**Kick-off: quick-change boring tool holder for a watchmaker's lathe**

Watchmakers and model makers who own our three-sided quick-change post lose time re-centring small boring tools. They need a holder that keeps one tool, drops onto the post and brings the edge back to height. We expect 500 a year. It is a mid-priced accessory and people buy several, so cost matters, but accuracy sells it.

**The post (fixed)**
- Its faces stand at 60° to each other. A plain holder on one face carries its tool parallel to that face, square to the spindle. Ours, on the next face, must lay its tool along the spindle.
- Each face has an upright male dovetail with 60° flanks, 2.3 mm proud of flat seating faces, long corners rounded to R0.8.
- A cam spreads the dovetail to fill a groove 12 mm wide at 2.5 mm depth, and pulls the holder against the seating faces. Released, the holder lifts off upwards.
- The post's top is flat and hard, with edges broken 0.3 mm. Spindle centre is 10 mm below it.

**Targets**
- Take round shanks of 3 to 6 mm, with the edge at their axis, and 6 mm square shanks, with the edge at their top. Bring all of them to centre.
- Set height by hand to 0.02 mm, and return within 0.02 mm after an exchange.
- The setting must survive handling without a separate locking step.
- Carry a 100 N downward cut, 10 mm beyond the holder's end.
- Withstand a 50 N push down onto the post.
- Fit 25 × 20 mm in plan, rise no more than 20 mm above the post's top, and weigh 30 g at most.
- Lift off with one hand, fingers clear of the tool.
- Clamp tools with an ordinary bench screwdriver or key.
- Stand up to 20 exchanges a day, among cutting oil and fine chips.

The designer's answer:

**What the lathe asks for**

1. **Loads.** I place two clamping points 14 mm apart, each 3 mm inside the holder's ends. A 100 N cut 10 mm outside then presses the near point with 100 × (14 + 13) / 14 = 193 N and lifts the far one with 93 N. The clamps must beat that lift easily. The 50 N push goes through the height stop; the cut goes through the locked dovetail.

**Laying the tool along the spindle**

2. **Slant the back by 30°.** The next face stands 60° from one that is square to the spindle, so it lies 30° off the spindle. The body becomes a wedge, 20 mm long, 14 mm high, about 18 mm deep at the left and 8 mm at the right. The alternative is a rectangular block, parallel to the post, around the same slot and dovetail. It measures about 24 × 17 mm. With its slot open to the front, (24.3 × 17.2 − 26) × 14 − 241 × 6.2 = 4,000 mm³ of steel remain, or 31 g before screws and knob. That breaks the 30 g limit.

3. **Groove for the post.** It has 60° flanks and is 12 mm wide at the floor and 2.5 mm deep. The R0.75 roots clear the post's R0.8 corners. I shift it 0.5 mm toward the thick end, which adds 0.25 mm to the web between the right root and the tool slot. That web is 2.4 mm.

**Gripping round and square shanks**

4. **One slot with a shallow V.** The slot is 6.2 mm high and 6 mm deep, open at the front and both ends. A 120° V in its ledge lines up round shanks. A 6 mm shank touches it 3 mm apart, inside its 3.2 mm width, and clears the back wall by 0.1 mm. A 90° V would need 4.2 mm of width and over 2 mm of depth, halving the 4.1 mm ledge and narrowing the lands that carry square shanks.

5. **Two screws from above.** These are M3 × 8 slotted pan heads. A single central screw would stand 5.9 mm from the height stud, but its head and the stop collar need 2.8 + 3.5 = 6.3 mm, so they collide. At 14 mm spacing the heads just stay within the body's length.
   - The upper jaw is 3.7 mm thick and gives 3.1 mm of thread below a 0.6 mm counterbore. The counterbore takes the screw's unthreaded neck when a 3 mm shank leaves the head only 0.4 mm above the jaw.
   - At 0.6 N m a dry screw presses with about 0.6 / (0.2 × 0.003) = 1,000 N, ten times the lift.

6. **Hardened 42CrMo4 for the body.** An oiled screw may reach 0.6 / (0.12 × 0.003) = 1,700 N. Away from the stud's hole, the wall behind the slot is thinnest at the right-hand end, 2.3 mm. If I count a 10 mm width at that thickness, bending gives 1,700 × 4.25 / (10 × 2.3² / 6) = 820 MPa, and tension adds 70. The cut's 193 N can add 193 × 4.25 / 8.8 = 93 MPa, which makes about 980 in all. At about 44 HRC the steel yields near 1,200 MPa. The slot's R0.2 lower corner raises the stress locally. Only 1,200 / 980 = 1.2 is left for that, and handbook notch factors for so sharp a corner are higher, so it would yield there. Before release it needs a larger radius, sunk clear of square shanks, or a thicker wall. Hardness also resists wear from the post.

**Landing at the same height**

7. **A nut on a stud, resting on the post's top.** An M3 × 16 set screw stands 12 mm out of the body. A steel collar on it overhangs the dovetail's floor and lands on the post.
   - The collar is 7 mm across. Its lower chamfer takes only 0.1 mm of the face, so the flat reaches 1.3 mm past the floor. After 0.2 mm of floor clearance and the post's 0.3 mm edge break, 0.8 mm still bears. That is 2.4 mm², or 21 MPa under 50 N.
   - The off-centre push bends the stud: 50 × 2.9 / 1.34 = 110 MPa, plus about 10 in tension. This is low for a steel set screw.

8. **Where the stud stands.** Its thread leaves 1.3 mm to the slot and 0.6 mm to the dovetail's floor. An M4 stud would leave 0.1 mm. Moving the M3 stud 0.35 mm straight away from the groove would even out the walls, but would cut the bearing strip from 0.8 to 0.45 mm. I keep the overhang and the thin wall, but the wall's top edge must still change (see the trade-offs).

9. **Travel.** For a 3 mm round shank the post's top must stand 0.9 mm above the body's, for a 6 mm round 2.6 mm, and for a 6 mm square 6.1 mm. The nut works from 0 to 6.5 mm. At the bottom, the knob's bore still has 0.6 mm over the stud.

**Keeping the setting without a lock nut**

10. **A friction ring inside the knob.** Tightening a second nut can shift the height just set. Instead the stud forms its thread in a nylon washer with a 2.7 mm bore. I estimate up to about 0.15 N m of drag when new and about half once the nylon relaxes. The washer, 5 mm across, is pressed into a 4.8 mm recess, so it turns with the knob by its rim. A 0.4 mm gap keeps it off the collar.

11. **Two metals in the nut.** An aluminium knob alone would land a soft face on a hard post. So a hardened 42CrMo4 collar carries the stop face and 3.8 mm of thread, and its 4.9 mm knurled hub is pressed into the knob. The knob is 6061-T6, anodised red so that it is easy to find. Its blind bore keeps chips off the stud's upper end.

12. **Grip.** The knurled head is 7.3 mm across and 5 mm high, over a 5 mm neck that fingers can lift under. One turn is 0.5 mm, so 0.02 mm is 14°, or 0.9 mm at the rim.

**Making 500 a year**

No die or mould pays at this number, so everything is cut from bar or bought.

- **Body:** milled from a sawn block in five set-ups, tumbled, hardened, ground on the seating flats, blackened. Slot, V and dovetail run right through so that cutters enter from the side. The dovetail's roots are drilled from above. Threads are tapped before hardening, and the blind hole runs 1.5 mm deeper than its thread. The hooks end in 0.3 mm lands, not knife edges.
- **Collar:** turned, with stop face and thread in one chucking so that they are square; hardened with the bodies and blackened.
- **Knob:** turned and knurled, with foot and recess in one chucking; then anodised.
- **Bought:** two clamping screws, the stud, the nylon washer.

**Putting it together**

1. Clean the body. Put thread locker on the stud, tighten it against the end of its thread, and let it cure.
2. Press the washer to the floor of the knob's recess, then press in the collar until it meets the foot.
3. Screw this nut down the stud, and check that fingers turn it.
4. Oil and start the clamping screws.
5. Try the holder on a reference post with a test shank.

**Check against the brief**

| Target | Verdict |
|---|---|
| Tool along the spindle | Met: 30° slant |
| Fit on the post | Groove to the given sizes; to be tested, as the flanks bear on only about 0.9 mm of slope |
| Shanks, all brought to centre | Met: 0.9 to 6.1 mm needed, 0 to 6.5 available |
| Set to 0.02 mm | Not yet shown: the thread gives 14° of turn, but a new ring may take 0.15 / 0.00365 = 41 N at the rim; feel to be tested, and the washer's bore widened if it is too stiff |
| Return within 0.02 mm | To be tested |
| Setting survives handling | To be tested, also with a worn ring |
| 100 N cut | Clamps hold by calculation; the body's slot corner must be strengthened (point 6) and the grip of the post tested |
| 50 N push | Met: 21 MPa on the collar, about 120 MPa in the stud; even mild steel yields above 200 MPa |
| 25 × 20 mm in plan | Met: 20 × 18 |
| 20 mm above the post | Met: 16.1 |
| 30 g | Met: about 25 |
| One-hand lift | Met by the knob, whose neck starts 15 mm above the tool's edge; pull-out of its press fit to be tested |
| Bench tools | Met: flat screwdriver |
| 20 exchanges a day, oil and chips | Wear, and the height with chips about the collar, to be tested |
| Cost | Not costed |

**Trade-offs**
- The 0.6 mm wall beside the stud narrows to about 0.2 mm at the top edge, where two chamfers approach each other. It needs inspection after hardening. I can't accept that edge as drawn: it may crack, so the chamfers must shrink there first.
- Square shanks of 4 mm must be centred over the V: against the back wall, a 5 mm one keeps 0.3 mm of front land and a 4 mm one none.
- The screws' plain tips can mark a shank.

design.py (build123d, millimetres) builds the pieces and their assembly, and ends with product, the parts list, where each made piece names the folder of its shop programs. Its other words: bodies: what moves as one, the first standing still; joins: how the copies of a body hold; joints: a tree, each at 0 in the pose drawn; stops: copies that meet at the end of a range; order: each copy with the way it comes from, and how far; show: about six seconds of the product at work; part_of: the larger machine; yearly: how many are made in a year; spec: the ratings, loads, sizes and flows of such a product; tolerances: datums, sizes and fits that matter, by piece.

FILE: design.py
"""Quick-change boring tool holder for the three-sided tool post of a watchmaker's lathe."""
from math import ceil, cos, pi, radians, tan

from build123d import *


THREAD, PITCH = 3, 0.5  # M3 throughout
TAP_DRILL = THREAD - PITCH
THREAD_MOUTH = 3.2  # mouth of the tapped holes
TAP_ROOM = 3 * PITCH  # blind holes are drilled so much deeper than their thread
# Blind holes are drawn without the drill's point

# Body: the front face is y = 0, the underside z = 0
LENGTH, HEIGHT = 20, 14
CORNER_CHAMFER, RIM_CHAMFER, GROOVE_CHAMFER = 0.7, 0.5, 0.3
LEDGE, SLOT_HEIGHT, SLOT_DEPTH = 4.1, 6.2, 6
THINNEST_SHANK, THICKEST_SHANK = 3, 6
VEE_WIDTH, VEE_SLOPE = 3.2, 30  # seat for round shanks; square ones under 5 are centred over it
VEE_DEPTH = VEE_WIDTH / 2 * tan(radians(VEE_SLOPE))
LEDGE_FILLET = 0.2
ROOT_FILLET = 0.5  # under the jaw and at the bottom of the V
RUNOUT_DEPTH = 0.6  # counterbore for the unthreaded neck of a clamping screw
TOOL_Y = SLOT_DEPTH - THICKEST_SHANK / 2 - 0.1  # the thickest round shank clears the back wall
SCREW_SPACING = 14
SCREW_PLACES = [(side * SCREW_SPACING / 2, TOOL_Y) for side in (-1, 1)]
STUD_Y = 8.8

# The back is slanted, so that the tool lies along the spindle. Its sizes count from the stud.
BACK_ANGLE = 30
BACK = Pos(0, STUD_Y) * Rot(0, 0, -BACK_ANGLE)
SEAT = 4.6  # to the flats that seat on the post
HEEL = 11.2  # to the left end of the back
# 60 degree dovetail for the three-sided tool post: no public standard, so it is gauged on the post
DOVETAIL_WIDTH, DOVETAIL_DEPTH, DOVETAIL_ANGLE = 12, 2.5, 60  # width at the floor
DOVETAIL = BACK * Pos(X=-0.5)  # toward the thick end of the wedge
DOVETAIL_FILLET = 0.75  # at both roots, round the blunt corners of the post
# The flanks are milled before hardening and the flats are ground to gauge
HOOK_LAND = 0.3  # blunt tips of the hooks
FLOOR = SEAT - DOVETAIL_DEPTH
DOVETAIL_MOUTH = DOVETAIL_WIDTH - 2 * (DOVETAIL_DEPTH - HOOK_LAND) / tan(radians(DOVETAIL_ANGLE))

# Height stud, ISO 4026
STUD_LENGTH, STUD_SUNK = 16, 4
STUD_PROUD = STUD_LENGTH - STUD_SUNK
STUD_KEY, STUD_SOCKET = 1.5, 2
STUD_THREAD_DEPTH = STUD_SUNK + 1.5 * PITCH  # the stud seats in the run-out of the tap
TIP_CHAMFER = 0.35

# Stop collar: the hardened nut that lands on the post, turned by the knob
COLLAR_D, COLLAR_HEIGHT, COLLAR_CHAMFER = 7, 1.6, 0.25
STOP_CHAMFER = 0.1  # the lower chamfer is only so wide, and the stop face reaches 1.3 over the dovetail
HUB_D, HUB_HEIGHT, HUB_CHAMFER = 4.9, 2.2, 0.2  # knurled and pressed into the knob's foot
COLLAR_LENGTH = COLLAR_HEIGHT + HUB_HEIGHT

# Friction ring: an M2.5 nylon washer that the stud forms its thread in, as in an ISO 10511 lock nut
RING_BORE, RING_D, RING_HEIGHT = 2.7, 5, 0.8
RING_ROOM = 0.4  # to the hub: the ring is pressed into the knob, and turns with it by its rim

# Lock knob: sets the height, and its friction ring keeps it
KNOB_HEIGHT = 14.5
FOOT_D, FOOT_HEIGHT, FOOT_CHAMFER = COLLAR_D, 3.7, 0.15
NECK_D, NECK_FILLET, SHOULDER_ANGLE = 5, 0.5, 30
GRIP_D, GRIP_HEIGHT, GRIP_CHAMFER = 7.3, 5, 0.6
GRIP_Z = KNOB_HEIGHT - GRIP_HEIGHT
KNURL_TEETH, KNURL_DEPTH = 24, 0.25  # 45 degree diamond knurl
KNURL_PITCH = pi * GRIP_D / KNURL_TEETH
RECESS_D, RECESS_DEPTH = 4.8, HUB_HEIGHT + RING_ROOM + RING_HEIGHT  # bored, grips ring and hub
RECESS_CHAMFER = 0.2  # leads the ring in
BORE_D, BORE_DEPTH = 3.2, 11  # clears the stud

# Clamping screw, ISO 1580
SCREW_LENGTH, HEAD_D, HEAD_HEIGHT = 8, 5.6, 1.8
HEAD_CROWN, HEAD_FILLET = 0.2, 0.3
DRIVE_WIDTH, DRIVE_DEPTH = 0.8, 0.9

# Settings: heights above the body's top face, and the angles of the screws' slots
COLLAR_GAP = 1  # up to 6.5 the whole ring grips the stud
KNOB_GAP = COLLAR_GAP + COLLAR_HEIGHT
SCREW_GAPS, SCREW_ANGLES = (2.7, 2.3), (12, -59)
OPEN_GAP = LEDGE + SLOT_HEIGHT + SCREW_LENGTH - HEIGHT
CLAMPED_GAP = LEDGE - VEE_DEPTH + THINNEST_SHANK / 2 * (1 + 1 / cos(radians(VEE_SLOPE))) + SCREW_LENGTH - HEIGHT


def body_outline(seat=SEAT):
    """The wedge seen from above, before the dovetail is cut."""
    with BuildSketch() as outline:
        Rectangle(LENGTH, LENGTH, align=(Align.CENTER, Align.MIN))
        with Locations(BACK * Pos(-HEEL, seat)):
            Rectangle(2 * LENGTH, 2 * LENGTH, align=(Align.MIN, Align.MAX), mode=Mode.INTERSECT)
        chamfer(outline.vertices().group_by(Axis.Y)[0], CORNER_CHAMFER)
        chamfer(outline.vertices().sort_by(Axis.Y)[-1], CORNER_CHAMFER)  # at the heel
    return outline.sketch


def dovetail_outline():
    """The dovetail seen from above; its mouth runs out past the seating flats."""
    half = [(DOVETAIL_WIDTH / 2, FLOOR), (DOVETAIL_MOUTH / 2, SEAT - HOOK_LAND),
            (DOVETAIL_MOUTH / 2, SEAT + RIM_CHAMFER)]
    with BuildSketch() as outline:
        Polygon(*half, *[(-x, y) for x, y in reversed(half)], align=None)
        fillet(outline.vertices().group_by(Axis.Y)[0], DOVETAIL_FILLET)
    return DOVETAIL * outline.sketch


def slot_outline():
    """The tool slot with its V-groove, as (y, z)."""
    with BuildSketch() as outline:
        with Locations((0, LEDGE)):
            Rectangle(SLOT_DEPTH, SLOT_HEIGHT, align=Align.MIN)
        with Locations((TOOL_Y, LEDGE)):
            Polygon((-VEE_WIDTH / 2, 0), (0, -VEE_DEPTH), (VEE_WIDTH / 2, 0), align=None)
        lower, upper = outline.vertices().group_by(Axis.X)[-1].sort_by(Axis.Y)
        fillet([upper, outline.vertices().sort_by(Axis.Y)[0]], ROOT_FILLET)
        fillet(outline.vertices().sort_by_distance(lower)[0], LEDGE_FILLET)
    return outline.sketch


def make_body():
    with BuildPart() as wedge:
        extrude(body_outline(), amount=HEIGHT)
        chamfer(wedge.edges().filter_by(Plane.XY), RIM_CHAMFER)
    with BuildPart() as body:
        Box(LENGTH, LENGTH, HEIGHT, align=(Align.CENTER, Align.MIN, Align.MIN))
        with BuildSketch(Plane.YZ):
            add(slot_outline())
        extrude(amount=LENGTH, both=True, mode=Mode.SUBTRACT)
        chamfer(body.edges(Select.NEW), GROOVE_CHAMFER)
        extrude(dovetail_outline(), amount=HEIGHT, mode=Mode.SUBTRACT)
        chamfer(body.edges(Select.LAST).filter_by(Plane.XY), GROOVE_CHAMFER)
        add(wedge.part, mode=Mode.INTERSECT)
        with Locations(Pos(Z=HEIGHT)):
            with Locations(*SCREW_PLACES):
                CounterBoreHole(THREAD / 2, THREAD_MOUTH / 2, RUNOUT_DEPTH, HEIGHT - LEDGE - SLOT_HEIGHT)
            with Locations((0, STUD_Y)):
                CounterSinkHole(THREAD / 2, THREAD_MOUTH / 2, STUD_THREAD_DEPTH, 90)
                Hole(TAP_DRILL / 2, STUD_THREAD_DEPTH + TAP_ROOM)
    return body.part


def make_stop_collar():
    with BuildPart() as collar:
        with BuildSketch():
            Circle(COLLAR_D / 2)
        extrude(amount=COLLAR_HEIGHT)
        chamfer(collar.edges().sort_by(Axis.Z)[-1], COLLAR_CHAMFER)
        stop_face = collar.faces().sort_by(Axis.Z)[0]
        chamfer(stop_face.edges(), STOP_CHAMFER, COLLAR_CHAMFER, reference=stop_face)
        with BuildSketch():
            Circle(HUB_D / 2)
        extrude(amount=COLLAR_LENGTH)
        chamfer(collar.edges().sort_by(Axis.Z)[-1], HUB_CHAMFER)
        with Locations(Pos(Z=COLLAR_LENGTH), Rot(X=180)):
            CounterSinkHole(THREAD / 2, THREAD_MOUTH / 2, COLLAR_LENGTH, 90)  # tapped through
    return collar.part


def make_friction_ring():
    """As fitted: pressed into the recess, and with the thread that the stud has formed in its bore."""
    with BuildPart() as ring:
        with BuildSketch():
            Circle(RECESS_D / 2)
            Circle(THREAD / 2, mode=Mode.SUBTRACT)
        extrude(amount=RING_HEIGHT)
    return ring.part


def knob_profile():
    """Half of the knob's section, as (radius, z)."""
    slope = tan(radians(SHOULDER_ANGLE))
    foot, neck, grip = FOOT_D / 2, NECK_D / 2, GRIP_D / 2
    with BuildSketch() as profile:
        Polygon((0, 0), (foot, 0), (foot, FOOT_HEIGHT), (neck, FOOT_HEIGHT + (foot - neck) * slope),
                (neck, GRIP_Z - (grip - neck) * slope), (grip, GRIP_Z), (grip, KNOB_HEIGHT), (0, KNOB_HEIGHT),
                align=None)
        fillet(profile.vertices().group_by(Axis.X)[1], NECK_FILLET)
        chamfer(profile.vertices().group_by(Axis.Y)[0].sort_by(Axis.X)[-1], FOOT_CHAMFER)
        chamfer(profile.vertices().group_by(Axis.Y)[-1].sort_by(Axis.X)[-1], GRIP_CHAMFER)
    return profile.sketch


def knurl_grooves():
    """The crossed grooves of the knurl: a sleeve round the head, less the pyramids that stay."""
    root, side = GRIP_D / 2 - KNURL_DEPTH, KNURL_PITCH * 2 / 3
    with BuildPart() as tooth:
        with Locations((0, root + KNURL_DEPTH / 2)):
            Wedge(side, 1.5 * KNURL_DEPTH, side, side / 2, side / 2, side / 2, side / 2, rotation=(0, 45, 0))
    rows = [Location((0, 0, GRIP_Z + n * KNURL_PITCH / 2), n * 180 / KNURL_TEETH)
            for n in range(ceil(2 * GRIP_HEIGHT / KNURL_PITCH))]
    with BuildPart() as grooves:
        with BuildSketch(Plane.XY.offset(GRIP_Z - KNURL_PITCH)):
            Circle(GRIP_D)
            Circle(root, mode=Mode.SUBTRACT)
        extrude(amount=GRIP_HEIGHT + 2 * KNURL_PITCH)
        with Locations(*rows), PolarLocations(0, KNURL_TEETH):
            add(tooth.part, mode=Mode.SUBTRACT)
    return grooves.part


def make_lock_knob():
    with BuildPart() as knob:
        with BuildSketch(Plane.XZ):
            add(knob_profile())
        revolve(axis=Axis.Z)
        with Locations(Rot(X=180)):
            CounterBoreHole(BORE_D / 2, RECESS_D / 2, RECESS_DEPTH, BORE_DEPTH)
        chamfer(knob.edges().group_by(Axis.Z)[0].sort_by(SortBy.RADIUS)[0], RECESS_CHAMFER)
        add(knurl_grooves(), mode=Mode.SUBTRACT)
    return knob.part


def make_height_stud():
    with BuildPart() as stud:
        with BuildSketch():
            Circle(THREAD / 2)
        extrude(amount=-STUD_LENGTH)
        chamfer(stud.edges().filter_by(GeomType.CIRCLE), TIP_CHAMFER)
        with BuildSketch():
            RegularPolygon(STUD_KEY / 2, 6, major_radius=False)
        extrude(amount=-STUD_SOCKET, mode=Mode.SUBTRACT)
    return stud.part


def make_clamping_screw():
    rim = (HEAD_D / 2, HEAD_HEIGHT - HEAD_CROWN)
    with BuildPart() as screw:
        with BuildSketch(Plane.XZ) as head:
            with BuildLine():
                Polyline((0, HEAD_HEIGHT), (0, 0), (HEAD_D / 2, 0), rim)
                TangentArc((0, HEAD_HEIGHT), rim, tangent=(1, 0))
            make_face()
            fillet(head.vertices().group_by(Axis.X)[-1], HEAD_FILLET)
        revolve(axis=Axis.Z)
        with BuildSketch():
            Circle(THREAD / 2)
        extrude(amount=-SCREW_LENGTH)
        chamfer(screw.edges().sort_by(Axis.Z)[0], TIP_CHAMFER)
        with BuildSketch(Plane.XY.offset(HEAD_HEIGHT)):
            Rectangle(2 * HEAD_D, DRIVE_WIDTH)
        extrude(amount=-DRIVE_DEPTH, mode=Mode.SUBTRACT)
    return screw.part


def turn_for(lift):
    """Degrees that a thread turns for this lift."""
    return round(lift / PITCH * 360)


def screw_joint(name, place, gap, gap_max, **more):
    """An upright M3 joint that runs from its stop until it is off its thread."""
    return {"name": name, "type": "screw", "on": "holder", "moves": name, "at": [*place, HEIGHT], "axis": [0, 0, 1],
            "pitch": PITCH, "range": [turn_for(-gap), turn_for(gap_max - gap)], "comes_out": True, **more}


if __name__ == "__main__":
    screw = make_clamping_screw()
    assembly = Compound(children=[
        Location((0, 0, 0)) * make_body(),  # Body-1
        Location((0, STUD_Y, HEIGHT + STUD_PROUD)) * make_height_stud(),  # Height stud-1
        Location((0, STUD_Y, HEIGHT + COLLAR_GAP)) * make_stop_collar(),  # Stop collar-1
        Location((0, STUD_Y, HEIGHT + KNOB_GAP + HUB_HEIGHT + RING_ROOM)) * make_friction_ring(),  # Friction ring-1
        Location((0, STUD_Y, HEIGHT + KNOB_GAP)) * make_lock_knob(),  # Lock knob-1
        *[Location((*place, HEIGHT + gap), angle) * screw
          for place, gap, angle in zip(SCREW_PLACES, SCREW_GAPS, SCREW_ANGLES)],  # Clamping screw
    ])

knob_joint = screw_joint("knob", (0, STUD_Y), COLLAR_GAP, STUD_PROUD, holds_by=["Friction ring-1", "Height stud-1"])
clamp_joints = [screw_joint(name, place, gap, SCREW_LENGTH)
                for name, place, gap in zip(("left screw", "right screw"), SCREW_PLACES, SCREW_GAPS)]

product = {
    "name": "Quick-change boring tool holder",
    "yearly": 500,
    "part_of": "three-sided quick-change tool post of a watchmaker's lathe",
    "pieces": {
        "Body": {"folder": "body", "material": "alloy steel 42CrMo4", "finish": "blackened steel"},
        "Stop collar": {"folder": "stop_collar", "material": "alloy steel 42CrMo4", "finish": "blackened steel"},
        "Lock knob": {"folder": "lock_knob", "material": "aluminium 6061-T6", "finish": "#dc1410 anodised"},
        "Friction ring": {"bought": f"nylon washer {RING_BORE} x {RING_D} x {RING_HEIGHT}",
                          "material": "PA6", "finish": "white plastic",
                          "threads": [{"male": False, "d": THREAD, "pitch": PITCH,  # formed by the stud
                                       "from": [0, 0, 0], "to": [0, 0, RING_HEIGHT]}]},
        "Height stud": {"bought": f"ISO4026 M{THREAD}x{STUD_LENGTH}", "finish": "steel"},
        "Clamping screw": {"bought": f"slotted pan head screw ISO 1580 M{THREAD}x{SCREW_LENGTH}, class 8.8",
                           "material": "bolt steel 23MnB4", "finish": "blackened steel",
                           "threads": [{"male": True, "d": THREAD, "pitch": PITCH,
                                        "from": [0, 0, 0], "to": [0, 0, -SCREW_LENGTH]}]},
    },
    "bodies": {"holder": ["Body-1", "Height stud-1"], "knob": ["Lock knob-1", "Friction ring-1", "Stop collar-1"],
               "left screw": ["Clamping screw-1"], "right screw": ["Clamping screw-2"]},
    "joins": [["Height stud-1", "Body-1", "glue"], ["Stop collar-1", "Lock knob-1", "press"],
              ["Friction ring-1", "Lock knob-1", "press"]],
    "tolerances": {"Lock knob": {"features": [{"at": [0, 0, HUB_HEIGHT / 2], "d": RECESS_D, "size": "H8"}]}},
    "joints": [knob_joint, *clamp_joints],
    "stops": [{"joint": "knob", "at": knob_joint["range"][0], "between": ["Stop collar-1", "Body-1"]},
              *[{"joint": joint["name"], "at": joint["range"][0], "between": [f"Clamping screw-{n}", "Body-1"]}
                for n, joint in enumerate(clamp_joints, 1)]],
    "order": [{"put": ["Body-1"]},
              {"group": "height nut", "steps": [
                  {"put": ["Lock knob-1"]},
                  *[{"put": [copy], "from": [0, 0, -1], "travel": 2 * RECESS_DEPTH}
                    for copy in ("Friction ring-1", "Stop collar-1")]]},
              *[{"put": copies, "from": [0, 0, 1], "travel": STUD_LENGTH} for copies in
                (["Height stud-1"], ["@height nut"], ["Clamping screw-1", "Clamping screw-2"])]],
    "show": [*[{"move": {joint["name"]: turn_for(to - gap) for joint, gap in zip(clamp_joints, SCREW_GAPS)},
                "seconds": 1.5} for to in (OPEN_GAP, CLAMPED_GAP)],
             {"move": {"knob": 1440}, "seconds": 1.8},
             {"move": {"knob": 360}, "seconds": 1.4}],
    "spec": {"size": [LENGTH, None, HEIGHT + KNOB_GAP + KNOB_HEIGHT], "grams": 25,
             "loads": [*[{"joint": joint["name"], "newton_metres": 0.6} for joint in clamp_joints],
                       {"joint": "knob", "newton_metres": 0.15},
                       {"on": "Stop collar-1", "newtons": 50, "way": [0, 0, 1],  # pushed down on the post by hand
                        "at": list((BACK * Pos(0, (FLOOR + COLLAR_D / 2) / 2, HEIGHT + COLLAR_GAP)).position)},
                       {"on": "Body-1", "newtons": 200, "way": [0, 0, -1],  # a 100 N cut on an overhanging tool
                        "at": [*SCREW_PLACES[0], LEDGE - VEE_DEPTH]}]},
}
